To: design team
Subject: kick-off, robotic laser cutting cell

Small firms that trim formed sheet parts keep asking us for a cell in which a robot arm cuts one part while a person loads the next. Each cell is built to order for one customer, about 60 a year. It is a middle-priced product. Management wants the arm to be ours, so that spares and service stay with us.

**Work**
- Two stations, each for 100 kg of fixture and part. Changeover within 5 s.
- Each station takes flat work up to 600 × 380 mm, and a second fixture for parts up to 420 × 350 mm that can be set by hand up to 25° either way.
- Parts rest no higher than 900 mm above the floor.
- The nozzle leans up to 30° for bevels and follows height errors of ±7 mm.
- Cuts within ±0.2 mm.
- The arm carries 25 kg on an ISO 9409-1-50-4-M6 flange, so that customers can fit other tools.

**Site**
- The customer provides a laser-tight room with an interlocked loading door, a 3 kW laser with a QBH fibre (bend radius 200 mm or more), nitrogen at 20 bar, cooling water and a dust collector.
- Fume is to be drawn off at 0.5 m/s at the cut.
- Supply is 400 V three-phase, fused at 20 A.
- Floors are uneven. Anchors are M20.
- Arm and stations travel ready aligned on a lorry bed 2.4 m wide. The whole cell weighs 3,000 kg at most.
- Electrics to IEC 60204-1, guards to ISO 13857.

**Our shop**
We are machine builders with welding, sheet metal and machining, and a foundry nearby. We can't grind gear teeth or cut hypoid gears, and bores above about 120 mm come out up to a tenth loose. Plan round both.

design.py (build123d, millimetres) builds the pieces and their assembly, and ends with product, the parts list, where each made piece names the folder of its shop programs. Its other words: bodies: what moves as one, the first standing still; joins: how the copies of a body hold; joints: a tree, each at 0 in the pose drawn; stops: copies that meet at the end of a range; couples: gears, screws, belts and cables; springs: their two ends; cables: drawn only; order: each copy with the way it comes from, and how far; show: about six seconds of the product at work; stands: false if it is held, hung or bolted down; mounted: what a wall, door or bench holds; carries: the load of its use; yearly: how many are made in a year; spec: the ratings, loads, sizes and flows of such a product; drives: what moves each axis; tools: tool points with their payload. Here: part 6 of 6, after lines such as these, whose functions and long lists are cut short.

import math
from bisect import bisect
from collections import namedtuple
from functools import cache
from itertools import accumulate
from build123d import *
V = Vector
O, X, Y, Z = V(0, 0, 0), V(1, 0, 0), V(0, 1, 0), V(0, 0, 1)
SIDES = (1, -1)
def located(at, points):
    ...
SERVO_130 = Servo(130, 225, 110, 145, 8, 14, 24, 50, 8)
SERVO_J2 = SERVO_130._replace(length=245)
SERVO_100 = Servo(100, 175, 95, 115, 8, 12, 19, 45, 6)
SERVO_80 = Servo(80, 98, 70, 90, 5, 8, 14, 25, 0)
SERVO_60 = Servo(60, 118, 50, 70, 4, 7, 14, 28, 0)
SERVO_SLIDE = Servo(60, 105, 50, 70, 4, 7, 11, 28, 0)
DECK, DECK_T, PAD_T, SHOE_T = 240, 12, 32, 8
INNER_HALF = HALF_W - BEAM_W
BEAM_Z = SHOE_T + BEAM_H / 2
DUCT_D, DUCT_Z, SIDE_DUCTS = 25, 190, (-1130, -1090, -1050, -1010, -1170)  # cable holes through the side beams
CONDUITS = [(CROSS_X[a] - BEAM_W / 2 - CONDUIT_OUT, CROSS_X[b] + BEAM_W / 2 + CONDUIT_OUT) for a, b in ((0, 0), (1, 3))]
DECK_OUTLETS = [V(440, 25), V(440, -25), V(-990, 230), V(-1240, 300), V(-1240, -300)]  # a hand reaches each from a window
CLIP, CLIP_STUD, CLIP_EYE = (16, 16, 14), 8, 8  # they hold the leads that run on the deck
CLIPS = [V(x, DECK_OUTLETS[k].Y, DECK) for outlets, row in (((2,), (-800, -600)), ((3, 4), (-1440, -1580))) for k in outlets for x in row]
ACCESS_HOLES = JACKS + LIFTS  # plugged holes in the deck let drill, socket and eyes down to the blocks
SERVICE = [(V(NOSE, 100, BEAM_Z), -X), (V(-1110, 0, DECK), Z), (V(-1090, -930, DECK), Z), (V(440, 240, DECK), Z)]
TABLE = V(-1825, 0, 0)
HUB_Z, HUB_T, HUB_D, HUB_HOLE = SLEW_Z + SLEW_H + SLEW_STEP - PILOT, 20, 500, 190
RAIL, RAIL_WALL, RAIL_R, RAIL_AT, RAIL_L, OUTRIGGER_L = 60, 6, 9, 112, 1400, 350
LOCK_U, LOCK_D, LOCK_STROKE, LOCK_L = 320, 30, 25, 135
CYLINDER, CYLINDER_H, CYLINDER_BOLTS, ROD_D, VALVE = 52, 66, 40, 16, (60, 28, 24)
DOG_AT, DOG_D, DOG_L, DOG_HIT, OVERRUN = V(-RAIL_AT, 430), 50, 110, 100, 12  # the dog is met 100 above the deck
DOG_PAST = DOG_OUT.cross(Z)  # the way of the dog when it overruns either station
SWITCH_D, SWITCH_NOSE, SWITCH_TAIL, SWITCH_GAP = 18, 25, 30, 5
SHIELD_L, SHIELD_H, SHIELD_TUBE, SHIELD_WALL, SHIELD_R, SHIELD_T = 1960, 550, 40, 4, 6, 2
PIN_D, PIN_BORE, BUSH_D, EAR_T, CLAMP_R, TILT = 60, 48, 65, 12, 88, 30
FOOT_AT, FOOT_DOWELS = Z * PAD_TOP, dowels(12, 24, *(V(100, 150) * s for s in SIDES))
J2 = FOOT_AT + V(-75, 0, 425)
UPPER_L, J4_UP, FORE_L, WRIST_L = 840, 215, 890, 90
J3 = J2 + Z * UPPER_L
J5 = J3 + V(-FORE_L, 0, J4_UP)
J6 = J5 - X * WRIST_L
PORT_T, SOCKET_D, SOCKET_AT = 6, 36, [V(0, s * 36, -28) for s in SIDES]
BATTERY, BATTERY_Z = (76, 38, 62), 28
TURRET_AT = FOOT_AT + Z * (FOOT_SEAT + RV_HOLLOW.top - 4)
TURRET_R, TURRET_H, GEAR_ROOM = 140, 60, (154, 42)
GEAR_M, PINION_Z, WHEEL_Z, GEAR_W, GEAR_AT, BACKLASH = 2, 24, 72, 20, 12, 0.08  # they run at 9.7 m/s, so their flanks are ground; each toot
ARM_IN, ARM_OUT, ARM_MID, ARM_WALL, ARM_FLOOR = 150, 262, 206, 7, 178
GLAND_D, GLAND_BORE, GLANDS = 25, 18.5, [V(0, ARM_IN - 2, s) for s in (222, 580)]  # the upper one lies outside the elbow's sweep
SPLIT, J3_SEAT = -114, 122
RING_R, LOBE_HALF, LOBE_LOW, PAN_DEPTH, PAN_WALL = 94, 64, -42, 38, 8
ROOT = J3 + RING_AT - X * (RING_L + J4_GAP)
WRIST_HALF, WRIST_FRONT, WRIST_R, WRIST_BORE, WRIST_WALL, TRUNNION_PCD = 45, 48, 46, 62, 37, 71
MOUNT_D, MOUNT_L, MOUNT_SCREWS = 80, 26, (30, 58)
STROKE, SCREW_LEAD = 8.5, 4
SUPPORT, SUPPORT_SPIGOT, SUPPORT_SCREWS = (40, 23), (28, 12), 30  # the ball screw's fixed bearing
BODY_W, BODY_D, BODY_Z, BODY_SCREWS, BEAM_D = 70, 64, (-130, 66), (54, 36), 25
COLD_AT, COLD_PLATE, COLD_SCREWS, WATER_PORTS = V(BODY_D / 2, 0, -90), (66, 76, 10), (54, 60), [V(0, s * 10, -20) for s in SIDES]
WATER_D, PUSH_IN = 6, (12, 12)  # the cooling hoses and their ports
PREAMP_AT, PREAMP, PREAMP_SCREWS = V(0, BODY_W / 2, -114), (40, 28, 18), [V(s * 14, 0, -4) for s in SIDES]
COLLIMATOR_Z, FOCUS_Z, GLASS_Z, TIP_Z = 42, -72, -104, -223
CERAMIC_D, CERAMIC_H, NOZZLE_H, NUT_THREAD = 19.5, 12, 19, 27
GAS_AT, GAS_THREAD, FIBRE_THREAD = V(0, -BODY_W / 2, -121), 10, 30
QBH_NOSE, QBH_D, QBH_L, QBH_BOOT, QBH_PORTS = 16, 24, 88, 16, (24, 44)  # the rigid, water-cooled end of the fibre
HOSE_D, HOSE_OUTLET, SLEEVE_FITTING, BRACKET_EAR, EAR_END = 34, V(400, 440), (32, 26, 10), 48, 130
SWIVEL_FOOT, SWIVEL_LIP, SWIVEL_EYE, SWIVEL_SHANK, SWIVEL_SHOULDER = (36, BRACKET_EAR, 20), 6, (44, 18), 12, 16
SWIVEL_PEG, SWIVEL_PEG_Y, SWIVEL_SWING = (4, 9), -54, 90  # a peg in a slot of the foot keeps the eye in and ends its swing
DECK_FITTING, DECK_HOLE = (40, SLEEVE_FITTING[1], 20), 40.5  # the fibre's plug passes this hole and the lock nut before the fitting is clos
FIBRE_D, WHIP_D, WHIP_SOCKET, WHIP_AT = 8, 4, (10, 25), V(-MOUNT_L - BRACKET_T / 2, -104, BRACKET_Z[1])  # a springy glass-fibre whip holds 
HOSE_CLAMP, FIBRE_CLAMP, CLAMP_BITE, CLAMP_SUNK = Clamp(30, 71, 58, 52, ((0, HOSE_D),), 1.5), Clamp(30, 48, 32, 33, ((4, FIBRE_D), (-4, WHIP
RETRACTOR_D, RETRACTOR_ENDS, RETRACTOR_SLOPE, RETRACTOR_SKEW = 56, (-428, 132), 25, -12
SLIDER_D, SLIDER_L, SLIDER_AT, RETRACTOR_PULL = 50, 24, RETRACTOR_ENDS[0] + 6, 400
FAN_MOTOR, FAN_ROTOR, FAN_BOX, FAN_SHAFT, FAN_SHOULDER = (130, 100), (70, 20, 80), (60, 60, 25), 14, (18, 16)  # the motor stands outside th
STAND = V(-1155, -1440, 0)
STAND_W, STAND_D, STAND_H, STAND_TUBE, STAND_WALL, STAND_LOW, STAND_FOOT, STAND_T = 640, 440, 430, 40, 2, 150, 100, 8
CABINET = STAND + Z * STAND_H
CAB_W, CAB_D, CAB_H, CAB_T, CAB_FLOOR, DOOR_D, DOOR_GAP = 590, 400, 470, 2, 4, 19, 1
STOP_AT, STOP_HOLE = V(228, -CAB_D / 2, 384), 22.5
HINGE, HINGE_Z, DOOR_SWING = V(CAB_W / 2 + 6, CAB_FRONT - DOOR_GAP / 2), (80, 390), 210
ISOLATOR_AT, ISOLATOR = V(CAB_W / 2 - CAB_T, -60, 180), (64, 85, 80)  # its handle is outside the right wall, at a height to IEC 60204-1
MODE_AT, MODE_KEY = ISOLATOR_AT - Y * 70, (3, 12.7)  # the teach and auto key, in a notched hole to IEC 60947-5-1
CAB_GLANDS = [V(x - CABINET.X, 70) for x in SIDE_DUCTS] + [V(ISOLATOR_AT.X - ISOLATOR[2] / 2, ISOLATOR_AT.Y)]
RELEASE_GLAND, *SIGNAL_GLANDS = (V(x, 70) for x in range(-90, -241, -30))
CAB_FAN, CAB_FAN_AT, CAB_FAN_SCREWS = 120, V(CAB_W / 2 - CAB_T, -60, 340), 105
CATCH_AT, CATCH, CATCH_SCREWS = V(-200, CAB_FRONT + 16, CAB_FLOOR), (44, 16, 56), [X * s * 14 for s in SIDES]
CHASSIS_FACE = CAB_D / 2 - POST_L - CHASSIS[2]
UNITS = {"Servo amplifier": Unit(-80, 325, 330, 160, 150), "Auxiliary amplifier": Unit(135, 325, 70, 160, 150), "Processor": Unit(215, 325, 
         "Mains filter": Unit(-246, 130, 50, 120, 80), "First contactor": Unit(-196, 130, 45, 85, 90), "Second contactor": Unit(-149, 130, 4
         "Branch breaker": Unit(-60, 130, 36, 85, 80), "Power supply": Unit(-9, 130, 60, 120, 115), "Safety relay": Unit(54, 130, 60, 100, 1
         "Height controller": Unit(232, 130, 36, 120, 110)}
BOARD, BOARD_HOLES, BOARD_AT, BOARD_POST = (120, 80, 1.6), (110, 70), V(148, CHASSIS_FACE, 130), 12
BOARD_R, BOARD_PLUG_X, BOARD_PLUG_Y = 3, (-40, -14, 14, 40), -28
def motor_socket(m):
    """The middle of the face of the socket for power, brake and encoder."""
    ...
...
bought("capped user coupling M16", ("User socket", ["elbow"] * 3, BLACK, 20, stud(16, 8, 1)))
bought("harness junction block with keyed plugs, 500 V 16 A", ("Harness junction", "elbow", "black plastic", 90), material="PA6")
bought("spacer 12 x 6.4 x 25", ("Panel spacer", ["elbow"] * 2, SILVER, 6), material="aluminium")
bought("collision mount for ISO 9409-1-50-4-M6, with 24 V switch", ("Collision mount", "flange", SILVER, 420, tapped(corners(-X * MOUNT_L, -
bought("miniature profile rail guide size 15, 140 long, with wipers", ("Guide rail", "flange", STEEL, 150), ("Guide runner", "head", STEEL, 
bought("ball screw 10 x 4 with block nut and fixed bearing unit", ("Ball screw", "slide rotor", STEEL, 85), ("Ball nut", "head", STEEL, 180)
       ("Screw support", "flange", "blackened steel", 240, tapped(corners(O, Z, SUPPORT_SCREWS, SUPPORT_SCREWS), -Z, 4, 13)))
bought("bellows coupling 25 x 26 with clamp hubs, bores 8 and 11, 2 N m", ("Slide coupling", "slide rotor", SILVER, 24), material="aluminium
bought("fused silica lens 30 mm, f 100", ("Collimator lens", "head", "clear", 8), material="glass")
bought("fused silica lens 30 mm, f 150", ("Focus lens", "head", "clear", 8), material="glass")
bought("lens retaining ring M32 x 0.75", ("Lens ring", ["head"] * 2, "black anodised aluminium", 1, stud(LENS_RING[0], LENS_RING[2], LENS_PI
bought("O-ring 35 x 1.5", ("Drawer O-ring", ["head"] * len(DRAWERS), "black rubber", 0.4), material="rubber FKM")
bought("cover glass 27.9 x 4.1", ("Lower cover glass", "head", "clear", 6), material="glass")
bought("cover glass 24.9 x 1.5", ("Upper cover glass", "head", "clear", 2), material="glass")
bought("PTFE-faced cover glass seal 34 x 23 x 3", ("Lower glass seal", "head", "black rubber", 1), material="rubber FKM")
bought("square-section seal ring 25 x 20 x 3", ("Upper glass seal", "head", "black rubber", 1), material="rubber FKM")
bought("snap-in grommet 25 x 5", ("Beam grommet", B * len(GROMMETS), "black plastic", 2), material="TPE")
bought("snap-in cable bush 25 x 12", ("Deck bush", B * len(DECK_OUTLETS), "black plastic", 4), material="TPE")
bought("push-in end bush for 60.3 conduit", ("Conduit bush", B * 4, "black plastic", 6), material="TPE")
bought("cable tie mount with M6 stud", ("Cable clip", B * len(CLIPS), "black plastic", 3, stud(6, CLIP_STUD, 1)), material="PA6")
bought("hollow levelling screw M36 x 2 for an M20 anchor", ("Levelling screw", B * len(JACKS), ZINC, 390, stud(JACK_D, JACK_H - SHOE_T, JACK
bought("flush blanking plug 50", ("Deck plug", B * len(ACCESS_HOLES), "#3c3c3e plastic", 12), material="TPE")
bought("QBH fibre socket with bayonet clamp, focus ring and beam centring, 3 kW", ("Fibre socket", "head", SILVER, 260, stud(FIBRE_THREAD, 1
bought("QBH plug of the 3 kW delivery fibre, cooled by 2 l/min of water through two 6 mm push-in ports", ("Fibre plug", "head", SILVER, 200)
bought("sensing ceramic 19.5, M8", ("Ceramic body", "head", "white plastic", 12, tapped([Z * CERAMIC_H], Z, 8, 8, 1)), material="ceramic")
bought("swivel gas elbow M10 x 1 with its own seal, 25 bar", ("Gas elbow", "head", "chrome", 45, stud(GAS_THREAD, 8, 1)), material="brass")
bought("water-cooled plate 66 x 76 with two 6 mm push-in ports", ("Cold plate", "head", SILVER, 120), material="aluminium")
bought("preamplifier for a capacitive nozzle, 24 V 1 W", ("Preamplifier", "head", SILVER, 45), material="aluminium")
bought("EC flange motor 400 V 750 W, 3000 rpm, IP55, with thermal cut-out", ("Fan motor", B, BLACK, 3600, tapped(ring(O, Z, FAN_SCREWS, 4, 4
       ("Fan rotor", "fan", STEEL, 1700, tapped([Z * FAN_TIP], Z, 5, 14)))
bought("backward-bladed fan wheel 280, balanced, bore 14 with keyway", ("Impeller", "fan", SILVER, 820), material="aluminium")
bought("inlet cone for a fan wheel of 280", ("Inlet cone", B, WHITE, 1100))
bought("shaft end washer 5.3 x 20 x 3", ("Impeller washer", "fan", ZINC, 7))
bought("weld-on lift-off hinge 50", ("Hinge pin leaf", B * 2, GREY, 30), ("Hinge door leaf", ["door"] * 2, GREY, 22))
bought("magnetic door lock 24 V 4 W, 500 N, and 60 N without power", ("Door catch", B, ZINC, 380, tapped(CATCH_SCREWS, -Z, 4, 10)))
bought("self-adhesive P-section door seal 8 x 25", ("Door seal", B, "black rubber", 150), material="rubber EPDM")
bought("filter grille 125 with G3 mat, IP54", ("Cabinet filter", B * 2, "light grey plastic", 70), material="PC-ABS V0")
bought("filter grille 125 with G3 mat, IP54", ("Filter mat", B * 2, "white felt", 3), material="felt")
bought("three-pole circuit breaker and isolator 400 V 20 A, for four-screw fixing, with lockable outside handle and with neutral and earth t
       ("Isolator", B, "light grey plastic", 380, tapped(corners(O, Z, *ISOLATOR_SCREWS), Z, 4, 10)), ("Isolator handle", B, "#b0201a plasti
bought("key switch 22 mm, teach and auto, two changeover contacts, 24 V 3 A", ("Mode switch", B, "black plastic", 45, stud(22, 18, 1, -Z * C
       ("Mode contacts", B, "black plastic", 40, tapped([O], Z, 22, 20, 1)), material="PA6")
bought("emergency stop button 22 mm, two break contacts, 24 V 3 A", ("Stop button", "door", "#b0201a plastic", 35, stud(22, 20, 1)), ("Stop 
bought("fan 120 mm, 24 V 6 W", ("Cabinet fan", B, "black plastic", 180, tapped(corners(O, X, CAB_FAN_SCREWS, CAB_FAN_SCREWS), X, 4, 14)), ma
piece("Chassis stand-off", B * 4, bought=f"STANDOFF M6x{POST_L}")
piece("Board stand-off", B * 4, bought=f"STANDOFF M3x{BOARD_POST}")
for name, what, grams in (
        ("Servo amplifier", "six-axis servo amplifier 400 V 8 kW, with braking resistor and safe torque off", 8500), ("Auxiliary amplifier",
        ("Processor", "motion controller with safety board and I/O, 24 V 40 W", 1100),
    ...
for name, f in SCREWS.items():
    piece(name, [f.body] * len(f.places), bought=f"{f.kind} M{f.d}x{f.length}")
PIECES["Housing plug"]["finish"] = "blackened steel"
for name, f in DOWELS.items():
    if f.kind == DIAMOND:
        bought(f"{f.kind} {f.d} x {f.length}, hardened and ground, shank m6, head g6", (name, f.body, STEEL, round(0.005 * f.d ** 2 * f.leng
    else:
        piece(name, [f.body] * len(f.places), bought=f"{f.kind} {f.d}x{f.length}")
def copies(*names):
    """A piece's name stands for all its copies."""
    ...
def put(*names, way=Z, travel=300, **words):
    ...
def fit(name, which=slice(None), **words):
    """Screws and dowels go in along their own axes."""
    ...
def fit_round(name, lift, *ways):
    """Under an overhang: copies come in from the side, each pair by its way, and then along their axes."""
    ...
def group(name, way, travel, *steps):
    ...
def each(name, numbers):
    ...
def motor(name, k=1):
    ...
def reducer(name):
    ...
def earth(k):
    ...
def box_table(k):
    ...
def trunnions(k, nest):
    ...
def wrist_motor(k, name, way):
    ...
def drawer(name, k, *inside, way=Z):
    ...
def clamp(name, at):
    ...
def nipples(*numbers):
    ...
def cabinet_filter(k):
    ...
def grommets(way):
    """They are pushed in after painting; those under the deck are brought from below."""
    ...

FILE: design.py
HEAD_STEPS = [
    put("Flange dowel", way=-X, travel=20), put("Collision mount", way=-X, travel=30), fit("Mount screw"),
    *group("slide", -X, 40, put("Head bracket"), put("Swivel foot", "Swivel eye", way=X, travel=20), fit("Swivel screw"),
           put("Sleeve fitting", way=X, travel=20), put("Whip socket", travel=20), fit("Rail dowel"), put("Guide rail", "Guide runner", way=-X, travel=30),
           *(fit("Rail screw", slice(1 - s, 3 - s), aside={"Guide runner-1": list(Z * s * 20)}) for s in SIDES), group("carriage", -X, 30, put("Carriage"), fit("Body dowel")), fit("Runner screw"),
           put("Slide shutter", way=Y, travel=90), put("Slide housing", way=Y, travel=90), fit("Bracket dowel"), fit("Bracket diamond dowel")),
    fit("Slide housing screw"), {"put": copies("Ball screw", "Ball nut", "Screw support"), "path": [list(Z * (SUPPORT_SPIGOT[1] + 1)), list(-X * 90)]}, fit("Support screw"), fit("Ball nut screw"),
    put("Slide coupling", travel=60), put(*motor("Slide motor"), travel=60), fit("Slide motor screw"), put("Slide lid", way=-X, travel=20), fit("Slide lid screw"),
    *group("optics", -X, 60, put("Optics body"), drawer("Lens drawer-1", 1, "Collimator lens", "Lens ring-1"), drawer("Lens drawer-2", 2, "Focus lens", "Lens ring-2"),
           drawer("Glass drawer-1", 3, "Lower cover glass", "Lower glass seal", way=-Z), fit("Drawer screw"),
           put("Collimator barrel", travel=20), fit("Upper barrel screw"), put("Upper cover glass", travel=40), put("Upper glass seal", travel=40), put("Fibre socket", travel=30),
           put("Barrel O-ring", way=-Z, travel=20), put("Nozzle barrel", way=-Z, travel=20), fit("Lower barrel screw"), put("Ceramic O-ring", way=-Z, travel=20),
           put("Ceramic body", way=-Z, travel=20), put("Ring nut", way=-Z, travel=30), put("Nozzle", way=-Z, travel=20), put("Gas elbow", way=-Y, travel=20),
           put("Cold plate", way=X, travel=20), fit("Cold plate screw"), put("Preamplifier", way=Y, travel=20), fit("Preamplifier screw")),
    fit("Optics body screw"), put("Fibre plug", travel=40)]
# Each endless belt is hung on its motor's pulley, and goes on with the motor, which is then slid back to tension it
WRIST = group(
    "wrist", -X, 40, put("Fork"), put("Fork dowel", way=X, travel=20), put("Wrist housing", way=-X, travel=130), put(*reducer("J5"), way=Y, travel=50), fit("J5 case screw"), fit("J5 output screw"),
    group("J6 unit", -X, 60, put(*reducer("J6")), put("J6 mitre gear", way=X, travel=30), fit("J6 input set screw")), fit("J6 case screw"),
    # Trunnion and cross shaft each take a bearing on the bench, by its inner ring, and are then pressed home by its outer ring; the shaft's other bearing is pressed by both rings at once
    group("trunnion", -Y, 80, put("Trunnion"), put("Wrist bearing inner ring", "Wrist bearing outer ring", way=Y, travel=40), put("Cross shaft seal", way=Y, travel=30),
          group("cross shaft", -Y, 80, put("Cross shaft"), put("Shaft bearing inner ring-2", "Shaft bearing outer ring-2", way=-Y, travel=30)),
          put("Shaft bearing inner ring-1", "Shaft bearing outer ring-1", way=Y, travel=30), put("Cross key", way=-X, travel=20),
          put("Cross mitre gear", way=Y, travel=30), fit("Cross gear set screw"), put("Cross shaft pulley", way=-Y, travel=30), fit("Cross pulley set screw")), fit("Trunnion screw"), fit("Oil plug"),
    put("J5 input pulley", way=Y, travel=30), fit("J5 input set screw"), wrist_motor(1, "J5", Y), wrist_motor(2, "J6", -Y),
    put("Fork cover-1", way=Y, travel=30), put("Fork cover-2", way=-Y, travel=30), fit("Far cover screw"), fit("Near cover screw"),
    group("tool flange", -X, 20, put("Tool flange"), fit("Output dowel")), fit("Tool flange screw"))
ARM = group(
    "arm", Z, 100, put("Foot"), put("Stop finger", way=STOP_OUT, travel=30), fit("Stop finger screw"),
    put(*reducer("J1"), travel=80), fit("J1 case screw"), put("Centre gear", travel=30), fit("Centre gear screw"), put("Tube seal", travel=20),
    group("turret", Z, 160, put("Turret"), nipples(1, 2, 3, 4), fit("J1 stop screw"), put("Cable tube", way=-Z, travel=140), put(*reducer("J2"), way=Y, travel=100), fit("J2 case screw")), fit("J1 output screw"),
    group("J1 motor", Z, 80, put(*motor("Large motor", 1)), put("J1 pinion", way=-Z, travel=60), fit("Pinion set screw")), fit("J1 motor screw"),
    put(*motor("J2 motor"), way=-Y, travel=90), fit("J2 motor screw"),
    group("connector plate", X, 90, put("Connector plate"), put("Arm socket", way=X, travel=20), put("Battery pack", way=-X, travel=20), fit("Battery screw")), fit("Connector plate screw"),
    group("upper arm", Y, 40, put("Upper arm"), fit("J2 dowel"), put("Arm gland", way=-Y, travel=20)), fit("J2 output screw"),
    group("elbow", -Y, 40, put("Elbow"), fit("Housing dowel"), nipples(5, 6), put(*reducer("J3"), way=Y, travel=90), fit("J3 case screw"), put("Harness junction", way=X, travel=30), fit("Junction screw")),
    fit("J3 output screw"), put("Hatch", way=Y, travel=20), fit("Hatch screw"),
    group("J4 drive", -X, 60, put("J4 housing"), fit("Housing plug"), put(*reducer("J4"), way=X, travel=130), fit("J4 case screw"), put("J4 input pulley", way=X, travel=30), fit("J4 input set screw"),
          group("J4 motor", X, 120, put(*motor("J4 motor")), put("J4 motor plate", way=X, travel=40), fit("J4 motor screw"), put("J4 motor pulley", way=X, travel=30), fit("J4 motor set screw"),
                put("J4 belt", way=X, in_place="wound")), fit("J4 plate screw")), fit("J4 housing screw"),
    put("Belt cover", way=X, travel=20), fit("Belt cover screw"), put(*motor("J3 motor"), way=-Y, travel=80), fit("J3 motor screw"),
    put("Panel spacer", way=-Y, travel=20), group("panel", -Y, 40, put("Elbow panel"), put("User socket", way=-Y, travel=20)), fit("Panel screw"),
    put("J4 cable guard", way=-X, travel=170), group("forearm", -X, 30, put("Forearm"), fit("J4 dowel")), put("J4 output washer", way=-X, travel=30), fit("J4 output screw"),
    WRIST, fit_round("Fork screw", X * 35, Z * 100, -Z * 100),
    fit("Hatch plug"), clamp("Hose clamp", HOSE_CLAMP_PLACE), put("Retractor hanger", way=Y, travel=20), fit("Hanger screw"),
    put("Retractor tube", "Retractor slider", "Retractor spring", way=Y, travel=60), fit("Retractor screw"), clamp("Fibre clamp", FIBRE_CLAMP_PLACE))
ORDER = [
    *group("platform", Z, 300, put("Floor pad"), put("Side beam"), put("Beam cap"), put("Cross beam"), put("Short conduit", way=-X, travel=150), put("Long conduit", way=X, travel=1300), put("Rear beam"),
           put("Bearer"), put("Front beam"), put("Nose plate"), put("Jack block", "Lifting block"), put("Arm pad", "Table pad"), put("Middle deck"), put("Front deck", "Rear deck"), put("Stop post"), earth(4),
           put("Levelling screw", way=-Z, travel=70), *(put(*copies("Conduit bush")[k::2], way=-X * s, travel=20) for k, s in enumerate(SIDES)),
           put("Deck bush", "Deck fitting", "Deck plug", "Cable clip", travel=30), put("Deck fitting nut", way=-Z, travel=20), grommets(Y), grommets(-Y), fit("Foot dowel"), fit("Pedestal dowel"), fit("Guide dowel")),
    # The table's motor goes in with the pedestal, so the table is lifted off to change it
    *group("table drive", Z, 260, put("Pedestal"), nipples(7, 8), put(*reducer("Table"), travel=100), fit("Table case screw"), put(*motor("Large motor", 2), way=-Z, travel=110), fit("Table motor screw")),
    fit("Pedestal bolt"), *(step for k, (_, out) in enumerate(SERVICE) for step in (put(f"Service cover-{k + 1}", way=out, travel=20), fit("Service screw", slice(4 * k, 4 * k + 4)))),
    *group("lock", Z, 120, put("Lock cylinder", "Lock piston"), put("Lock pin", travel=30), put("Lock guide", travel=190), fit("Cylinder screw")), fit("Lock guide screw"),
    put("Shock absorber", way=DOG_PAST, travel=180), put("Switch bracket"), fit("Switch bracket screw"),
    *(put(f"Station switch-{k + 1}", way=at.x_dir, travel=40) for k, at in enumerate(SWITCH_BRACKETS)),
    put("Slewing inner ring", "Slewing outer ring"), fit("Inner ring bolt"), put("Earthing brush", way=Plane(BRUSH_PLACE).x_dir, travel=30), fit("Brush screw"),
    *group("torque arm", Z, 60, put("Torque arm"), fit("Torque arm dowel"), put("Drive shoe", travel=20), put("Drive pin", travel=50), fit("Drive pin screw"),
           put("Drive pin washer", way=-Z, travel=40), put("Drive pin nut", way=-Z, travel=40)), fit("Torque arm screw"),
    *group("underframe", Z, 200, put("Hub plate"), put("Table rail"), put("Rail nut bar", way=Y, travel=RAIL_L + 20), put("Outrigger"), put("Stop dog", way=-Z),
           put("Lock seat", way=-Z, travel=30), fit("Lock seat screw")), fit("Outer ring bolt"),
    *group("table top", Z, 100, put("Disc"), fit("Disc plug"), group("shield", Z, 100, put("Shield sill"), put("Sill nut bar", way=Y, travel=SHIELD_L), put("Shield end", "Shield post"), put("Shield rail"),
                                                  put("Shield skin-1", way=X), put("Shield skin-2", way=-X)),
           fit("Shield screw"), box_table(1), box_table(2), fit("Fixture screw"), trunnions(1, "Outer nest screw"), trunnions(2, "Inner nest screw"), fit("Cheek bolt")), fit("Disc screw"),
    *ARM, *fit_round("Foot washer", Z * 10, Y * 300, -Y * 300), *fit_round("Foot bolt", Z * 60, Y * 300, -Y * 300), *HEAD_STEPS,
    *group("column", Z, 100, put("Column foot"), put("Blower column"), put("Column head")), fit("Column screw"),
    *group("blower", Z, 100, put("Blower floor"), group("casing", Z, 100, put("Blower casing"), put("Clinch nut", way=-X, travel=20)),
           group("baffle", Z, 500, put("Blower baffle"), put("Inlet cone", way=X, travel=20)), put("Slat", travel=500), put("Blower rim", way=-X, travel=60), put("Blower lid"),
           *(put(name, way=Y * s) for k, s in enumerate(SIDES) for name in (f"Duct stub-{k + 1}", *each("Stub ring", (2 * k + 1, 2 * k + 2)))),
           group("fan", X, 230, put("Fan plate"), earth(5), put("Fan motor", "Fan rotor", way=X, travel=50), fit("Fan motor screw"),
                 put("Impeller", way=-X, travel=30), put("Impeller washer", way=-X, travel=20), fit("Impeller screw")),
           fit("Fan plate screw"), put("Rubber mount", way=-Z, travel=20)),
    fit("Blower screw"),
    *group("cabinet on its stand", -Y, 300, put("Stand foot"), put("Stand leg"), put(*each("Long rail", (1, 2)), travel=450), put(*each("Short rail", (1, 2)), travel=450),
           put(*each("Long rail", (3, 4))), put(*each("Short rail", (3, 4))), put("Gusset"),
           group("cabinet", Z, 100, put("Cabinet floor"), earth(1), earth(2), put("Cabinet shell"), put("Cabinet back", way=Y), put("Hinge pin leaf", way=X, travel=30),
                 put("Chassis stand-off", way=Y, travel=30), put("Cabinet gland", "Release gland", "Signal gland", way=-Z, travel=20), cabinet_filter(2), fit("Filter screw")), fit("Cabinet screw"),
           group("chassis", -Y, 420, put("Chassis"), put("Board stand-off", way=Y, travel=20), put(*UNITS, "Relay board", way=-Y, travel=40), fit("Unit screw"), fit("Board screw")), fit("Chassis screw"),
           put("Cabinet fan", "Isolator", way=-Y, travel=220), cabinet_filter(1), fit("Cabinet fan screw"), put("Isolator handle", way=X, travel=40), fit("Isolator screw"),
           put("Mode switch", way=X, travel=40), put("Mode contacts", way=-X, travel=40),
           put("Door catch", way=-Y, travel=60), fit("Catch screw"), put("Door seal", way=-Y, travel=30),
           # The finished door is hung on its pins while it stands open
           {"group": "door", "steps": [put("Door"), put("Hinge door leaf", way=X, travel=30), *earth(3), put("Stop button", way=-Y, travel=40), put("Stop contacts", way=Y, travel=40)]},
           {"put": ["@door"], "turn": {"at": list(CABINET + HINGE), "axis": list(Z), "angle": 90}, "path": [list(Z * 25), list(X * 150)]})]


def joined(how, name, *others):
    """Each of the others is joined to this copy."""
    return [[other, name, how] for other in copies(*others)]


def paired(how, these, those):
    return [[a, b, how] for a, b in zip(these, those)]


def deck_at(at):
    return ("Front deck-1", "Middle deck-1", "Rear deck-1")[bisect(DECK_SEAMS, at.X) - 1]


JOINS = [  # welds are MIG fillets, and sheet is stitched; the decks are welded to every beam under them, and only the side beams are listed
    *(join for k in (1, 2) for join in joined("weld", f"Side beam-{k}", *each("Floor pad", range(k, 9, 2)), *each("Beam cap", (k, k + 2)), "Cross beam", "Rear beam", f"Front beam-{k}", "Front deck", "Middle deck", "Rear deck")),
    *(join for k in (1, 2) for join in joined("weld", f"Bearer-{k}", "Cross beam-1", f"Front beam-{k}", "Nose plate", "Table pad")),
    *paired("weld", copies("Jack block"), copies("Floor pad")), *paired("weld", copies("Jack block", "Lifting block"), copies("Side beam") * 6),
    *paired("weld", copies("Jack block", "Lifting block"), [*copies("Front beam"), *each("Cross beam", (2, 2, 4, 4)), *each("Rear beam", (1, 1)), *each("Cross beam", (1, 1, 4, 4))]),
    ["Short conduit-1", "Cross beam-1", "weld"], *joined("weld", "Long conduit-1", *each("Cross beam", (2, 3, 4))),
    *paired("press", copies("Conduit bush"), copies("Short conduit") * 2 + copies("Long conduit") * 2),
    *joined("snap", "Side beam-2", "Beam grommet"), *paired("snap", copies("Deck bush"), map(deck_at, DECK_OUTLETS)),
    *paired("press", copies("Deck plug"), map(deck_at, ACCESS_HOLES)), *joined("weld", "Front deck-1", "Stop post"), *paired("weld", copies("Earth stud"), [on for _, _, on in EARTHS]),
    *paired("weld", copies("Rail nut bar", "Sill nut bar"), copies("Table rail", "Shield sill")),  # at the tubes' ends only
    ["Tube seal-1", "Centre gear-1", "press"], *joined("press", "Blower casing-1", "Clinch nut"),
    *joined("weld", "Arm pad-1", "Cross beam-3", "Cross beam-4"),

    *joined("weld", "Hub plate-1", "Table rail"), *joined("weld", "Table rail-1", "Outrigger-1", "Outrigger-2"), *joined("weld", "Table rail-2", "Outrigger-3", "Outrigger-4", "Stop dog"),
    *joined("weld", "Shield sill-1", "Shield end", "Shield post", "Shield skin"), *joined("weld", "Shield rail-1", "Shield end", "Shield post", "Shield skin"),
    *(join for k in (1, 2) for join in joined("weld", f"Box wall-{k}", f"Box front-{k}", f"Box top-{k}", *each("Foot bar", (4 * k - 3, 4 * k - 2))) + joined("weld", f"Low housing-{k}", *each("Foot bar", (4 * k - 1, 4 * k)))),
    *paired("weld", copies("Cradle ear"), each("Cradle plate", (1, 1, 2, 2))), *paired("press", copies("Cradle bush"), copies("Cradle ear")), *paired("press", copies("Pivot pin"), copies("Cheek")),
    ["Drive pin-1", "Torque arm-1", "press"], ["Cable tube-1", "Turret-1", "press"], *joined("press", "Fork-1", "Fork dowel", "Wrist bearing outer ring"), ["Flange dowel-1", "Tool flange-1", "press"],
    *joined("press", "Trunnion-1", "Wrist bearing inner ring", "Shaft bearing outer ring"), *joined("press", "Cross shaft-1", "Shaft bearing inner ring"),
    ["Cross shaft seal-1", "Trunnion-1", "press"], ["Lower glass seal-1", "Glass drawer-1", "press"], *joined("clamp", "Slide coupling-1", "Ball screw", "Slide motor rotor"),
    *joined("press", "Arm pad-1", "Foot dowel"), *joined("press", "Table pad-1", "Pedestal dowel", "Guide dowel"), *joined("press", "Elbow-1", "Housing dowel"),
    *joined("press", "Tool flange-1", "Output dowel"), *joined("press", "Head bracket-1", "Bracket dowel", "Bracket diamond dowel", "Rail dowel"), *joined("press", "Carriage-1", "Body dowel"),
    *joined("press", "Torque arm-1", "Torque arm dowel"), *joined("press", "Upper arm-1", "J2 dowel"), *joined("press", "Forearm-1", "J4 dowel"),
    ["Slide shutter-1", "Carriage-1", "glue"], ["Fibre plug-1", "Fibre socket-1", "clamp"],
    *joined("weld", "Blower column-1", "Column foot", "Column head"), *joined("weld", "Blower casing-1", "Blower floor", "Blower lid", "Blower baffle", "Duct stub"),
    *joined("weld", "Blower floor-1", "Slat", "Blower rim-1"), *joined("weld", "Blower lid-1", "Slat", "Blower rim-2"), ["Inlet cone-1", "Blower baffle-1", "weld"],
    *paired("weld", copies("Stub ring"), each("Duct stub", (1, 1, 2, 2))),
    *paired("weld", copies("Stand leg"), copies("Stand foot")), *paired("weld", copies("Stand leg"), copies("Gusset")),
    *paired("weld", copies("Long rail") * 2, each("Stand leg", (1, 4, 1, 4, 2, 3, 2, 3))), *paired("weld", copies("Short rail") * 2, each("Stand leg", (1, 2, 1, 2, 4, 3, 4, 3))),
    *joined("weld", "Cabinet shell-1", "Cabinet floor", "Cabinet back", "Hinge pin leaf"), *joined("weld", "Door-1", "Hinge door leaf"), ["Door seal-1", "Cabinet shell-1", "glue"],
    *joined("press", "Cabinet back-1", "Chassis stand-off"), *joined("press", "Chassis-1", "Board stand-off")]


def hinge(name, on, moves, at, axis, *limits, **words):
    return {"name": name, "type": "hinge", "on": on, "moves": moves, "at": list(at), "axis": list(axis), **({"range": list(limits)} if limits else {}), **words}


def spins(name, on, face):
    return hinge(name, on, name, *face)


def geared(follows, drive, ratio, a, b, **words):
    return {"follows": follows, "drive": drive, "ratio": ratio, "between": [a, b], **words}


def belted(follows, drive, a, b, name):
    return {"follows": follows, "drive": drive, "between": [a, b], "belt": name}


def arm_pose(*angles):
    return {f"J{k + 1}": angle for k, angle in enumerate(angles)}


def drive(joint, name, k, rated, peak, speed, **words):
    return {"joint": joint, "by": motor(name, k)[:2], "rated": rated, "peak": peak, "speed": speed, "brake": True, **words}


def lead(d, *runs):
    """Each run is a body and the stops that it carries: a (point, direction) pair, or the bare point of a free loop."""
    stops = [(on, *(stop if isinstance(stop, tuple) else (stop, None))) for on, *run in runs for stop in run]
    chords = [(b[1] - a[1]).normalized() for a, b in zip(stops, stops[1:])]
    return {"d": d, "finish": "black rubber", "through": [[on, list(at), list((way or chords[k - 1] + chords[k]).normalized())] for k, (on, at, way) in enumerate(stops)]}


def plug(motor_place, m):
    """A motor's socket, and the way into it."""
    face = Plane(motor_place)
    return face.from_local_coords(motor_socket(m)), -face.y_dir


def before(stop, length):
    return stop[0] - stop[1] * length, stop[1]


def terminal(name, row, along=0):
    u = UNITS[name]
    return CABINET + V(u.x + along, CHASSIS_FACE - u.deep + 6, u.z + row * (u.h / 2 - 14))


def jumper(d, a, b):
    bow = V((a.X + b.X) / 2, min(a.Y, b.Y) - 5 * d - 12, (a.Z + b.Z) / 2)
    return lead(d, ("base", (a, -Y), (bow, V(b.X - a.X, 0, b.Z - a.Z).normalized()), (b, Y)))


def to_gland(start, gland):
    """From a terminal forward, down and out through the cabinet's floor."""
    return [(start, -Y), (V((start.X + gland.X) / 2, CABINET.Y - 70, (start.Z + CABINET.Z + 100) / 2), V(gland.X - start.X, 0, -300)), (gland + Z * 10, -Z)]


def to_floor(start, gland):
    """To the floor duct, and so to what stands outside the cell."""
    return lead(7, ("base", *to_gland(start, CABINET + gland), (STAND + gland, -Z)))


def to_platform(start, k, shift=0):
    """Out through gland k and in through the side beam."""
    x, y = SIDE_DUCTS[k] + shift, CABINET.Y + CAB_GLANDS[k].Y
    return [*to_gland(start, V(x, y, CABINET.Z)), (V(x, y, DUCT_Z + 70), -Z), (V(x, y + 70, DUCT_Z), Y), (V(x, 20 - INNER_HALF, DUCT_Z), Y)]


def through_conduit(k, ends, spot, shift=0):
    """On from the side beam, and through a conduit from one end to the other; spot is the cable's place in it."""
    way, level = X * math.copysign(1, ends[1] - ends[0]), spot + Z * BEAM_Z
    return [(level + V(SIDE_DUCTS[k] + shift, -130), Y), *((level + X * x, way) for x in ends)]


def over_deck(k):
    """On from the side beam, up through outlet k, and along the deck through its clips."""
    outlet = DECK_OUTLETS[k] + Z * DECK
    clips = [at + Z * CLIP_EYE for at in CLIPS if at.Y == outlet.Y]
    way = X * math.copysign(1, clips[0].X - outlet.X)
    return [(V(outlet.X, outlet.Y - 38, DUCT_Z), Y), (outlet - Z * DECK_T, Z), (outlet, Z), (outlet + (way + Z) * 25, way), *((at, way) for at in clips)]


def to_arm(start, k, side):
    socket, outlet = FOOT_AT + PORT + SOCKET_AT[side], DECK_OUTLETS[side] + Z * DECK
    return to_platform(start, k) + through_conduit(k, CONDUITS[1], V(0, 10 * SIDES[side], -10)) + [(outlet - Z * DECK_T, Z), (outlet, Z), (V(outlet.X - 80, socket.Y, socket.Z), -X), (socket + X * 20, -X)]


def through_j1(side, at, shift=0):
    """From a socket in the foot up the cable tube, where it twists; at is its place in the tube."""
    socket = FOOT_AT + PORT + SOCKET_AT[side] + Y * shift
    return [("base", (socket, -X), (socket - X * 90, -X), (at + Z * (socket.Z + 100), Z)), ("turret", (TURRET_AT + at + Z * (TURRET_H - 6), Z))]


def to_wrist_motor(k, side):
    """From the junction up the back of the elbow, through the hollow J4, and over the motors to an angled plug."""
    socket, at = plug(WRIST_MOTOR_PLACES[k], SERVO_60)[0], Y * side * 7
    back, over = J3 + at + X * (SPLIT + PAN_DEPTH + 13), at + Z * (socket.Z + 7)
    return lead(9, ("elbow", (back + Z * (JUNCTION_AT.Z + JUNCTION[1] / 2), Z), (back + Z * 90, Z), (back + V(28, 0, J4_UP - 36), Z), (J4_AT + at + X * (PAN_DEPTH + 5), -X), (J4_AT + at, -X)),
                ("forearm", (ROOT + at - X * 40, -X), (over + X * (socket.X + 37), -X), (socket + Z * 4.5, Y * side)))


def in_sleeve(d, start, *tail):
    """Along the process sleeve, and on from its fitting at the head."""
    return lead(d, ("base", *start), *SLEEVE_WAY, ("swivel", (EYE_AT - X * SWIVEL_EYE[1] / 2, -X)), *tail)


def to_head(d, start, shift, *tail):
    below = [(V(HOSE_OUTLET.X, y, BEAM_Z + 10), Y) for y in (70, HOSE_OUTLET.Y - 90)] + [(HOSE_OUTLET + Z * (DECK - DECK_T), Z)]
    return in_sleeve(d, to_platform(start, 4, shift) + through_conduit(4, CONDUITS[1], V(0, -shift, 10), shift) + below, *tail)


def swivel_loop(up):
    """The slack in front of the swivel, which lets it swing either way."""
    return EYE_AT + SWIVEL_LOOP + up * SWIVEL_RISE, up


def round_bracket(port):
    """From the sleeve's fitting back over or under the head's bracket, and into a port that looks at the wrist."""
    at = port - J6
    up = Z * math.copysign(1, at.Z)
    return ("flange", swivel_loop(up), (J6 + V(at.X + 36, 30, at.Z), -Y), (port + V(36, 36), -Y)), ("head", (port, -X))


def to_switch(k, shift):
    tail = (SWITCH_BRACKETS[k].from_local_coords((SWITCH_TAIL, 0, DOG_HIT)), -SWITCH_BRACKETS[k].x_dir)
    return lead(5, ("base", *to_platform(terminal("Safety relay", -1, 15 + 6 * k), 3, shift), *over_deck(3 + k), (tail[0] - tail[1] * 30 + X * 30, -X), tail))


def through_clamp(c, at, k=0):
    return [(point, Plane(at).x_dir) for point in located(at, [V(-s * c.long / 2, c.bores[k][0]) for s in SIDES])]


def arch(k):
    """From bore k of the clamp on the elbow up over the forearm."""
    foot, crown = moved(FIBRE_ARCH, Plane(FIBRE_CLAMP_PLACE).y_dir * FIBRE_CLAMP.bores[k][0])
    return ("elbow", *through_clamp(FIBRE_CLAMP, FIBRE_CLAMP_PLACE, k), foot), ("wrist", crown)


def earth_wire(*runs):
    return {**lead(4, *runs), "finish": "#7aa82a plastic"}


def lug(k, side):
    """The end of a wire on an earthing stud, which it meets from this side."""
    at, out, _ = EARTHS[k]
    return at + out * 2.5 + side * 9, -side


def leaving(stop):
    return stop[0], -stop[1]


J1_PLUG, TABLE_PLUG, J2_PLUG = *(plug(at, SERVO_130) for at in LARGE_MOTORS), plug(J2_MOTOR_PLACE, SERVO_J2)
J3_PLUG, J4_PLUG, SLIDE_PLUG = plug(J3_MOTOR_PLACE, SERVO_100), plug(J4_MOTOR_PLACE, SERVO_80), plug(SLIDE_MOTOR_PLACE, SERVO_SLIDE)
JUNCTION_FACE, FAN_PORT, MAINS = J3 + JUNCTION_AT + X * JUNCTION[2], FAN_FACE + V(FAN_MOTOR[1] / 2, 0, -FAN_MOTOR[0] / 2 - FAN_BOX[2]), CABINET + CAB_GLANDS[-1]
ISOLATOR_IN, ISOLATOR_OUT = (MAINS + Z * (ISOLATOR_AT.Z + s * ISOLATOR[1] / 2) for s in (-1, 1))
BOARD_PLUGS = [BOARD_FACE + V(x, -BOARD[2] - 12, BOARD_PLUG_Y) for x in BOARD_PLUG_X]
PREAMP_FACE, FLOOR_DUCT = BEAM_AT + PREAMP_AT + V(PREAMP[0], PREAMP[2], 0) / 2, [(HOSE_OUTLET, Z)]
# Free loops give each joint its whole range
J2_LOOP = moved([V(62, 45, 125), V(200, 100, 125), V(250, 105, 200), V(190, 100, 275), V(60, 60, 310)], TURRET_AT)
J3_LOOP = moved([V(60, 70, -255), V(140, 115, -235), V(195, 120, -165), V(160, 75, -95), V(70, 5, -74)], J3)
EARTH_LOOP, STOP_LOOP = moved([V(130, -90, 20), V(160, -150, 25), V(265, -140, 45)], CABINET), moved([V(90, -50, 160), V(120, -110, 85), V(175, -135, 85), V(210, -145, 220)], CABINET)
# The fibre keeps a radius of 200 or more. It leaves the sleeve above the J2 clamp, and is tied to the whip from the elbow on
# With the head on, the controller keeps J5 above -15 and the head within 90 degrees of upright, which the arch allows
DECK_LOOP = moved([V(10, 205, 275), V(-45, 565, 165), V(-250, 640, 55), V(-455, 495, 40), V(-485, 185, 40)], HOSE_OUTLET + Z * DECK)
SLEEVE_BOW = moved([V(50, 350, -665), V(185, 490, -585), V(355, 660, -570), V(475, 745, -475), V(535, 730, -325), V(520, 595, -200), V(385, 435, -160)], J3)  # it feeds the retractor
SWIVEL_LOOP, SWIVEL_RISE = V(-70, -10), 70
FIBRE_BOW, FIBRE_ARCH = moved([V(60, 330, -630), V(310, 475, -225), V(220, 430, 0)], J3), moved([V(-315, 245, 205), V(-740, 25, 920)], J3)
FITTING_MOUTHS = [at + out * 0.8 * fitting[0] for (at, out), fitting in zip(SLEEVE_ENDS, (DECK_FITTING, SLEEVE_FITTING))]
SLEEVE_WAY = [("base", (FITTING_MOUTHS[0], Z), *DECK_LOOP), ("upper arm", *through_clamp(HOSE_CLAMP, HOSE_CLAMP_PLACE)), ("upper arm", SLEEVE_BOW[0]),
              ("elbow", *SLEEVE_BOW[1:], *((at, RETRACTOR_WAY) for at in located(RETRACTOR_PLACE, [X * x for x in RETRACTOR_ENDS]))), ("swivel", (FITTING_MOUTHS[1], -X))]
PLUG_WATER = [QBH_AT + V(QBH_D / 2 + PUSH_IN[1], 0, z) for z in QBH_PORTS]
PLATE_WATER = moved(WATER_PORTS, BEAM_AT + COLD_AT + X * (COLD_PLATE[2] + PUSH_IN[1]))
# Supply rails
#   400 V three-phase, neutral and earth, 13 A, fused at 20 A: floor duct > Isolator > Mains filter > First contactor > Second contactor > both amplifiers and the Blower breaker.
#   230 V, 1.3 A, fused at 6 A: Mains filter > Branch breaker > Power supply.
#   Earth: Isolator > cabinet floor > door and platform; the table by its Earthing brush; the blower and each motor by the earth core of its cable.
#   24 V 10 A from the Power supply: Processor, Safety relay, Relay board, Height controller, door lock, cabinet fan, lock valve, switches.
#   6 V from the Battery pack in the foot, by both arm sockets, keeps the arm's encoders while the cell is off.
# Drivers and inputs; each motor has three phases and earth, a 24 V brake pair, and a screened encoder pair that also carries the battery's 6 V
#   Servo amplifier: J1 (21 A peak) and J2 (25 A) by the first arm cable, in 2.5 mm2; J3 (11 A) in 1.5 mm2 and J4, J5 and J6 (5 A) in 0.75 mm2,
#     by the second arm cable, the trunk (32 cores) and the junction on the elbow.
#   Auxiliary amplifier: table motor (21 A peak) by the table cable; slide motor (3 A) by its own cable in the process sleeve.
#   Height controller: Preamplifier and collision switch, by a screened cable of their own in the process sleeve; a short coax joins the nozzle.
#   Processor: laser power, gas pressure and the dust collector by fieldbus. It reads the table's switches and asks for the lock valve through the Safety relay.
#   Relay board: the Processor's two outputs open the gas valve and gate the beam, which gets no gate without gas. It also feeds the cabinet fan.
#   Blower (400 V 750 W, 1.4 A): from the Blower breaker, so the contactors cut it. It sends the fume through both stubs to the dust collector's ducts.
# Stop circuit, on two channels throughout
#   Safety relay's inputs: Stop button; the pendant's stop, enabling switch and reset; Mode switch; guard door; light curtain before the outer station;
#     both Station switches; the lock's two end switches; the Processor's safety board; the contactors' mirror contacts.
#   Its outputs: each contactor; torque (STO) and brakes of the arm with the slide, and of the table by itself; lock valve; the laser's interlock.
#   Whole cell: either stop button, the safety board, or the guard door in auto opens the laser's interlock at once and has the amplifiers brake. After 0.5 s it takes away
#     all torque and the brakes' 24 V, and drops both contactors. It restarts only by the reset, and only if both mirror contacts show the contactors open.
#   Loading zone: while a Station switch sees the dog and the lock pin is in, the shield parts the stations. The table then has no torque, the curtain only
#     keeps the lock valve off, and the arm cuts on. At any other time the curtain stops the whole cell.
#   Teach: guard door and curtain are bridged, the laser's interlock stays open, the safety board limits the tool to 250 mm/s, and the enabling switch holds the contactors.
CABLES = [
    lead(14, ("base", (V(MAINS.X, MAINS.Y, 0), Z), (ISOLATOR_IN, Z))),
    lead(8, ("base", (ISOLATOR_OUT, Z), (ISOLATOR_OUT + V(-45, 0, 45), -X), (terminal("Mains filter", 1) + V(100, -120, 45), V(-6, 1, 0)), (terminal("Mains filter", 1), Y))),
    *(jumper(d, terminal(*a), terminal(*b)) for d, a, b in (
        (8, ("Mains filter", -1, -12), ("First contactor", -1)), (8, ("First contactor", 1, -6), ("Second contactor", 1, 6)),
        (8, ("Second contactor", -1, -8), ("Servo amplifier", -1, -60)), (8, ("Servo amplifier", 1, 120), ("Auxiliary amplifier", 1, -12)), (6, ("Mains filter", -1, 8), ("Branch breaker", -1)),
        (7, ("Second contactor", -1, 2), ("Blower breaker", -1, 6)), (6, ("Branch breaker", 1, 6), ("Power supply", -1)), (5, ("Power supply", 1, 4), ("Processor", 1, 12)), (5, ("Power supply", 1, -4), ("Safety relay", 1, -21)),
        (5, ("Safety relay", -1, -21), ("First contactor", -1, 12)), (5, ("Safety relay", -1, -15), ("Second contactor", -1, 12)),
        (5, ("Safety relay", 1, -14), ("Servo amplifier", -1, 150)), (5, ("Safety relay", 1, -7), ("Auxiliary amplifier", -1, -24)), (5, ("Safety relay", 1), ("Processor", -1, -22)),
        (5, ("Processor", 1, -12), ("Auxiliary amplifier", 1, 12)), (5, ("Auxiliary amplifier", 1, -24), ("Servo amplifier", 1, 150)), (5, ("Processor", -1, 22), ("Height controller", 1, 8)))),
    jumper(5, terminal("Power supply", 1, 12), BOARD_PLUGS[0]), jumper(5, terminal("Processor", -1, 14), BOARD_PLUGS[2]),
    to_floor(terminal("Safety relay", -1, 9), RELEASE_GLAND),  # the laser's interlock
    to_floor(terminal("Safety relay", -1, 3), SIGNAL_GLANDS[0]),  # guard door
    to_floor(terminal("Safety relay", -1, -3), SIGNAL_GLANDS[1]),  # pendant
    to_floor(terminal("Safety relay", -1, -9), SIGNAL_GLANDS[4]),  # light curtain
    to_floor(BOARD_PLUGS[1], SIGNAL_GLANDS[2]),  # beam gate and gas valve
    to_floor(terminal("Processor", 1, -22), SIGNAL_GLANDS[3]),  # fieldbus
    earth_wire(("base", (ISOLATOR_IN + V(-25, 15, 0), -Z), lug(0, X))),
    earth_wire(("base", leaving(lug(0, -Y)), *EARTH_LOOP), ("door", lug(2, X))),
    earth_wire(("base", leaving(lug(1, Y)), (V(EARTHS[1][0].X, EARTHS[1][0].Y + 50, STAND_H - 70), -Z), lug(3, Z))),
    earth_wire(("base", (FAN_PORT + V(-15, 15), -Z), lug(4, -Y))),
    lead(5, ("base", (terminal("Safety relay", 1, 21), -Y), (CABINET + MODE_AT - X * 44, X))),
    lead(5, ("base", (terminal("Safety relay", 1, 14), -Y), *STOP_LOOP), ("door", (CABINET + STOP_AT + V(0, 30, -60), Z), (CABINET + STOP_AT + V(0, 30, -21), Z))),
    lead(4, ("base", (terminal("Power supply", 1, -16), -Y), CABINET + V(-120, -40, 110), (CABINET + CATCH_AT + V(0, CATCH[1] / 2, CATCH[2] / 2), -Y))),
    lead(4, ("base", (BOARD_PLUGS[3], -Y), CABINET + V(225, 20, 120), (CABINET + CAB_FAN_AT + V(-12, 50, -CAB_FAN / 2), Z))),
    lead(18, ("base", *to_arm(terminal("Servo amplifier", -1, 60), 0, 0))), lead(18, ("base", *to_arm(terminal("Servo amplifier", -1, 120), 1, 1))),
    lead(13, ("base", *to_platform(terminal("Auxiliary amplifier", -1), 2, -2.5), *through_conduit(2, CONDUITS[0][::-1], Y * 6, -2.5), TABLE + V(220, 110, 120), (TABLE_PLUG[0] + V(60, 70, 0), -X), TABLE_PLUG)),
    lead(5, ("base", *to_platform(terminal("Safety relay", 1, 7), 2, 6.7), *through_conduit(2, CONDUITS[0][::-1], Z * 15, 6.7), (LOCK_AT + V(VALVE[0] / 2, 0, -CYLINDER_H - VALVE[2] / 2), -X))),
    lead(8, ("base", (V(LOCK_AT.X, -110, 0), Z), (LOCK_AT - V(0, VALVE[1] / 2, CYLINDER_H + VALVE[2] / 2), Y))),  # shop air at 6 bar, from the floor duct
    to_switch(0, -6), to_switch(1, 6),
    lead(7, ("base", *to_platform(terminal("Blower breaker", 1), 3), *over_deck(2), (V(FAN_PORT.X, DECK_OUTLETS[2].Y - 30, DECK + 130), V(0, -1, 3)), (FAN_PORT, Z))),
    *(lead(4, ("base", (FOOT_AT + PORT + V(-BATTERY[2], at.Y / 3, BATTERY_Z), -X), (FOOT_AT + PORT + V(-BATTERY[2] - 25, at.Y, 8), -Z), (FOOT_AT + PORT + at + Z * 13, X))) for at in SOCKET_AT),
    lead(13, *through_j1(0, V(12, -8), 7), ("turret", *moved([V(8, -2, 170), V(30, 50, 275), V(95, 95, 285), V(140, 60, 270)], TURRET_AT), J1_PLUG)),
    lead(13, *through_j1(0, V(-6, -12), -7), ("turret", (TURRET_AT + V(-5, -55, 97), -Y), TURRET_AT + V(30, -135, 90), (J2_PLUG[0] + V(70, 0, -40), V(-1, -3, 8)), J2_PLUG)),
    lead(18, *through_j1(1, V(4, 11)), ("turret", *J2_LOOP), ("upper arm", (J2 + GLANDS[0] - Y * 22, Y), (J2 + GLANDS[0], Y), (J2 + V(0, ARM_MID + 10, GLANDS[0].Z + 68), Z),
         (J2 + V(0, ARM_MID + 10, GLANDS[1].Z - 68), Z), (J2 + GLANDS[1], -Y), (J2 + GLANDS[1] - Y * 22, -Y), *J3_LOOP[:2]), ("elbow", *J3_LOOP[2:], (JUNCTION_FACE, -X))),
    lead(12, ("elbow", (JUNCTION_FACE - Y * 17, X), J3 + V(45, -60, -76), (J3_PLUG[0] + V(48, 0, -38), V(0, -1, 4)), J3_PLUG)),
    lead(9, ("elbow", (J3 + JUNCTION_AT, -X), (J3 + JUNCTION_AT - X * (PAN_DEPTH + 30), -X), before(J4_PLUG, 40), J4_PLUG)),
    to_wrist_motor(0, -1), to_wrist_motor(1, 1),
    lead(HOSE_D, *SLEEVE_WAY),
    to_head(9, terminal("Auxiliary amplifier", -1, 20), -3.5, ("flange", swivel_loop(Z), (SLIDE_PLUG[0] + V(65, 55), -Y), SLIDE_PLUG)),
    to_head(6, terminal("Height controller", 1, -8), 5, *round_bracket(PREAMP_FACE + Z * 6)),
    lead(4, ("flange", (J6 + V(6 - MOUNT_L, 0, -MOUNT_D / 2), -Z)), ("head", (PREAMP_FACE - Z * 6, -X))),  # collision switch
    lead(3, ("head", (BEAM_AT + V(0, CERAMIC_D / 2, BODY_Z[0] - LOWER_L - CERAMIC_H + 3), Y), (BEAM_AT + PREAMP_AT + V(0, PREAMP[2], -PREAMP[1]) / 2, Z))),  # the nozzle's coax
    lead(FIBRE_D, ("base", *FLOOR_DUCT), *SLEEVE_WAY[:2], ("upper arm", FIBRE_BOW[0]), ("elbow", *FIBRE_BOW[1:]), *arch(0), ("head", (QBH_AT + Z * (QBH_L + QBH_BOOT), -Z))),
    lead(WHIP_D, *arch(1), ("flange", (QBH_AT + V(40, 0, 215), V(-1, -0.5, -4)), (J6 + WHIP_AT + Z * WHIP_SOCKET[1], -Z))),
    in_sleeve(8, FLOOR_DUCT, *round_bracket(BEAM_AT + GAS_AT + V(34, -12, 0))),  # cutting gas
    # 2 l/min of water cool the fibre's plug and then the cold plate
    in_sleeve(WATER_D, FLOOR_DUCT, *round_bracket(PLUG_WATER[1])),
    lead(WATER_D, ("head", (PLUG_WATER[0], X), (PLUG_WATER[0] + V(55, 0, -55), -Z), (PLATE_WATER[0] + V(25, 0, 25), -Z), (PLATE_WATER[0], -X))),
    in_sleeve(WATER_D, FLOOR_DUCT, *round_bracket(PLATE_WATER[1])),
]

product = {
    "name": "Robotic 3D laser cutting cell with two-station turntable",
    "yearly": 60,

    "pieces": PIECES,
    "bodies": {body: [copy for name, on in ON.items() for copy, its in zip(copies(name), on) if its == body] for body in dict.fromkeys(sum(ON.values(), B))},
    "joins": JOINS,
    "joints": [
        # J1 has a hard stop just past its range; J2 and J3 are limited by the controller's safety board
        # In this cell the controller also keeps the arm out of the deck, the blower and the fixtures, which lie within the arm's own ranges
        hinge("J1", "base", "turret", TURRET_AT, Z, -170, 170), hinge("J2", "turret", "upper arm", J2_UNIT[0], -Y, -100, 160), hinge("J3", "upper arm", "elbow", J3_UNIT[0], Y, -80, 180),
        hinge("J4", "elbow", "forearm", ROOT, -X, -200, 200), hinge("J5", "forearm", "wrist", J5, Y, -140, 140), hinge("J6", "wrist", "flange", J6, -X, -270, 270),
        {"name": "height", "type": "slide", "on": "flange", "moves": "head", "at": list(J6 + RAIL_AT_HEAD), "axis": list(Z), "range": [-STROKE, STROKE]},
        {"name": "lock", "type": "slide", "on": "base", "moves": "lock", "at": list(LOCK_AT), "axis": list(Z), "range": [-LOCK_STROKE, 0]},
        {"name": "retractor", "type": "slide", "on": "elbow", "moves": "slider", "at": list(SPRING_SEATS[0]), "axis": list(RETRACTOR_WAY), "range": [0, RETRACTOR_PULL]},
        hinge("swivel", "flange", "swivel", EYE_AT, Y, -SWIVEL_SWING, SWIVEL_SWING, holds_by="load"),  # the sleeve's pull turns it
        hinge("table", "base", "table", TABLE + Z * HUB_Z, Z, 0, 180, after={"lock": -LOCK_STROKE}),
        *(hinge(name, "table", name, at, Y, -TILT, TILT, holds_by=[f"Clamp washer-{k}", f"Cradle ear-{k}"]) for name, at, k in zip(CRADLES, PIVOTS, (1, 3))),
        spins("J1 input", "turret", J1_UNIT), spins("J1 rotor", "turret", (M1[0], Z)), spins("J2 rotor", "turret", M2), spins("J3 rotor", "elbow", M3), spins("Table rotor", "base", M8),
        spins("J4 input", "elbow", J4_UNIT), spins("J4 rotor", "elbow", (M4[0], -X)), spins("J5 input", "forearm", (J5_UNIT[0], Y)), spins("J5 rotor", "forearm", M5),
        spins("J6 input", "wrist", J6_UNIT), spins("cross shaft", "wrist", (J5 - Y * WRIST_HALF, -Y)), spins("J6 rotor", "forearm", M6), spins("slide rotor", "flange", M7),
        spins("fan", "base", (FAN_FACE, -X)),
        hinge("door", "base", "door", CABINET + HINGE + Z * CAB_H / 2, Z, 0, DOOR_SWING, holds_by="hand", lifts_off=True)],  # it swings freely once its lock has let go
    "stops": [{"joint": "height", "at": s * STROKE, "between": ["Carriage-1", "Slide housing-1"]} for s in SIDES]
    + [{"joint": "lock", "at": at, "between": ["Lock piston-1", "Lock cylinder-1"]} for at in (-LOCK_STROKE, 0)]
    + [{"joint": "retractor", "at": at, "between": ["Retractor slider-1", "Retractor tube-1"]} for at in (0, RETRACTOR_PULL)]
    + [{"joint": "swivel", "at": s * SWIVEL_SWING, "between": ["Swivel eye-1", "Swivel foot-1"]} for s in SIDES]
    + [{"joint": name, "at": s * TILT, "between": [f"Cradle ear-{k}", f"Clamp screw-{k}"]} for name, k in zip(CRADLES, (1, 3)) for s in SIDES]
    + [{"joint": "door", "at": 0, "between": ["Door-1", "Door catch-1"]}, {"joint": "door", "at": DOOR_SWING, "between": ["Hinge door leaf-1", "Cabinet shell-1"]}],
    "springs": [{"copy": "Retractor spring-1", "from": ["slider", list(SPRING_SEATS[0])], "to": ["elbow", list(SPRING_SEATS[1])]}],
    "couples": [
        geared("J1 input", "J1", -J1_RATIO, "J1 reducer sleeve-1", "J1 reducer carrier-1", unit=True), geared("J1 rotor", "J1 input", -WHEEL_Z / PINION_Z, "J1 pinion-1", "Centre gear-1"),
        geared("J2 rotor", "J2", -J2_RATIO, "J2 input gear-1", "J2 reducer carrier-1", unit=True), geared("J3 rotor", "J3", -J3_RATIO, "J3 input gear-1", "J3 reducer carrier-1", unit=True),
        geared("Table rotor", "table", TABLE_RATIO, "Table input gear-1", "Table reducer carrier-1", unit=True),
        *(geared(f"{name} input", name, -WAVE_RATIO, f"{name} wave generator-1", f"{name} reducer output-1", unit=True) for name in ("J4", "J5", "J6")),
        belted("J4 rotor", "J4 input", "J4 motor pulley-1", "J4 input pulley-1", "J4 belt-1"), belted("J5 rotor", "J5 input", "Wrist motor pulley-1", "J5 input pulley-1", "J5 belt-1"),
        # The J6 motor also turns with J5, whose axis its belt crosses; the couples leave that share out
        geared("cross shaft", "J6 input", -1, "Cross mitre gear-1", "J6 mitre gear-1"), belted("J6 rotor", "cross shaft", "Wrist motor pulley-2", "Cross shaft pulley-1", "J6 belt-1"),
        geared("slide rotor", "height", 360 / SCREW_LEAD, "Ball screw-1", "Ball nut-1", unit=True)],
    "drives": [
        drive("J1", "Large motor", 1, 980, 2450, 210), drive("J2", "J2 motor", 1, 1380, 3060, 210), drive("J3", "J3 motor", 1, 530, 1500, 265), drive("J4", "J4 motor", 1, 80, 240, 420),
        drive("J5", "Wrist motor", 1, 51, 127, 420), drive("J6", "Wrist motor", 2, 33, 73, 720, **{"with": "J5"}), drive("table", "Large motor", 2, 1200, 3000, 70),
        drive("height", "Slide motor", 1, 95, 195, 175),  # the amplifier limits the thrust, to spare the nozzle
        {"joint": "lock", "by": ["Lock cylinder-1", "Lock piston-1"], "rated": 630, "peak": 750, "speed": 100}, {"joint": "fan", "by": ["Fan motor-1", "Fan rotor-1"], "rated": 2.3, "peak": 3, "speed": 18000}],
    "tools": [{"on": "Tool flange-1", "at": list(J6), "payload_kg": 25}],  # the arm's rating; the head and its slide take 7 kg of it
    "cables": CABLES,
    "order": ORDER,
    "show": [
        {"move": {"lock": -LOCK_STROKE}, "seconds": 0.3}, {"move": {"table": 180}, "seconds": 3}, {"move": {"lock": 0}, "seconds": 0.3},
        {"move": {**arm_pose(3.4, 26, -14.4, 5.2, 40.5, 6.3), "swivel": -30}, "seconds": 0.8}, {"move": {"height": -6}, "seconds": 0.1},  # down to the box table
        {"move": {**arm_pose(16.5, 28.3, -8.9, 26.1, 40.2, -30.7), "swivel": -20, "fan": 1080}, "seconds": 1.2, "steady": True},  # a bevel cut, 220 long
        {"move": {**arm_pose(0, 0, 0, 0, 0, 0), "swivel": 0, "height": 0}, "seconds": 0.8}],
    "carries": [{"on": ["Box top-1"], "newtons": 1000}, {"on": ["Box top-2"], "newtons": 1000}],
    "stands": False,  # it is anchored to the floor of a laser-tight room with an interlocked loading door
    "mounted": copies("Floor pad", "Stand foot"),
    "spec": {"grams": 2700000, "volts": 400, "watts": 9000,  # the mass is an estimate for the whole cell
             "flows": [{"of": "nitrogen", "bar": 20, "in": list(BEAM_AT + GAS_AT + V(32, -12, 0)), "out": list(BEAM_AT + Z * (TIP_Z + 1)), "bore": 1.4}]},
}
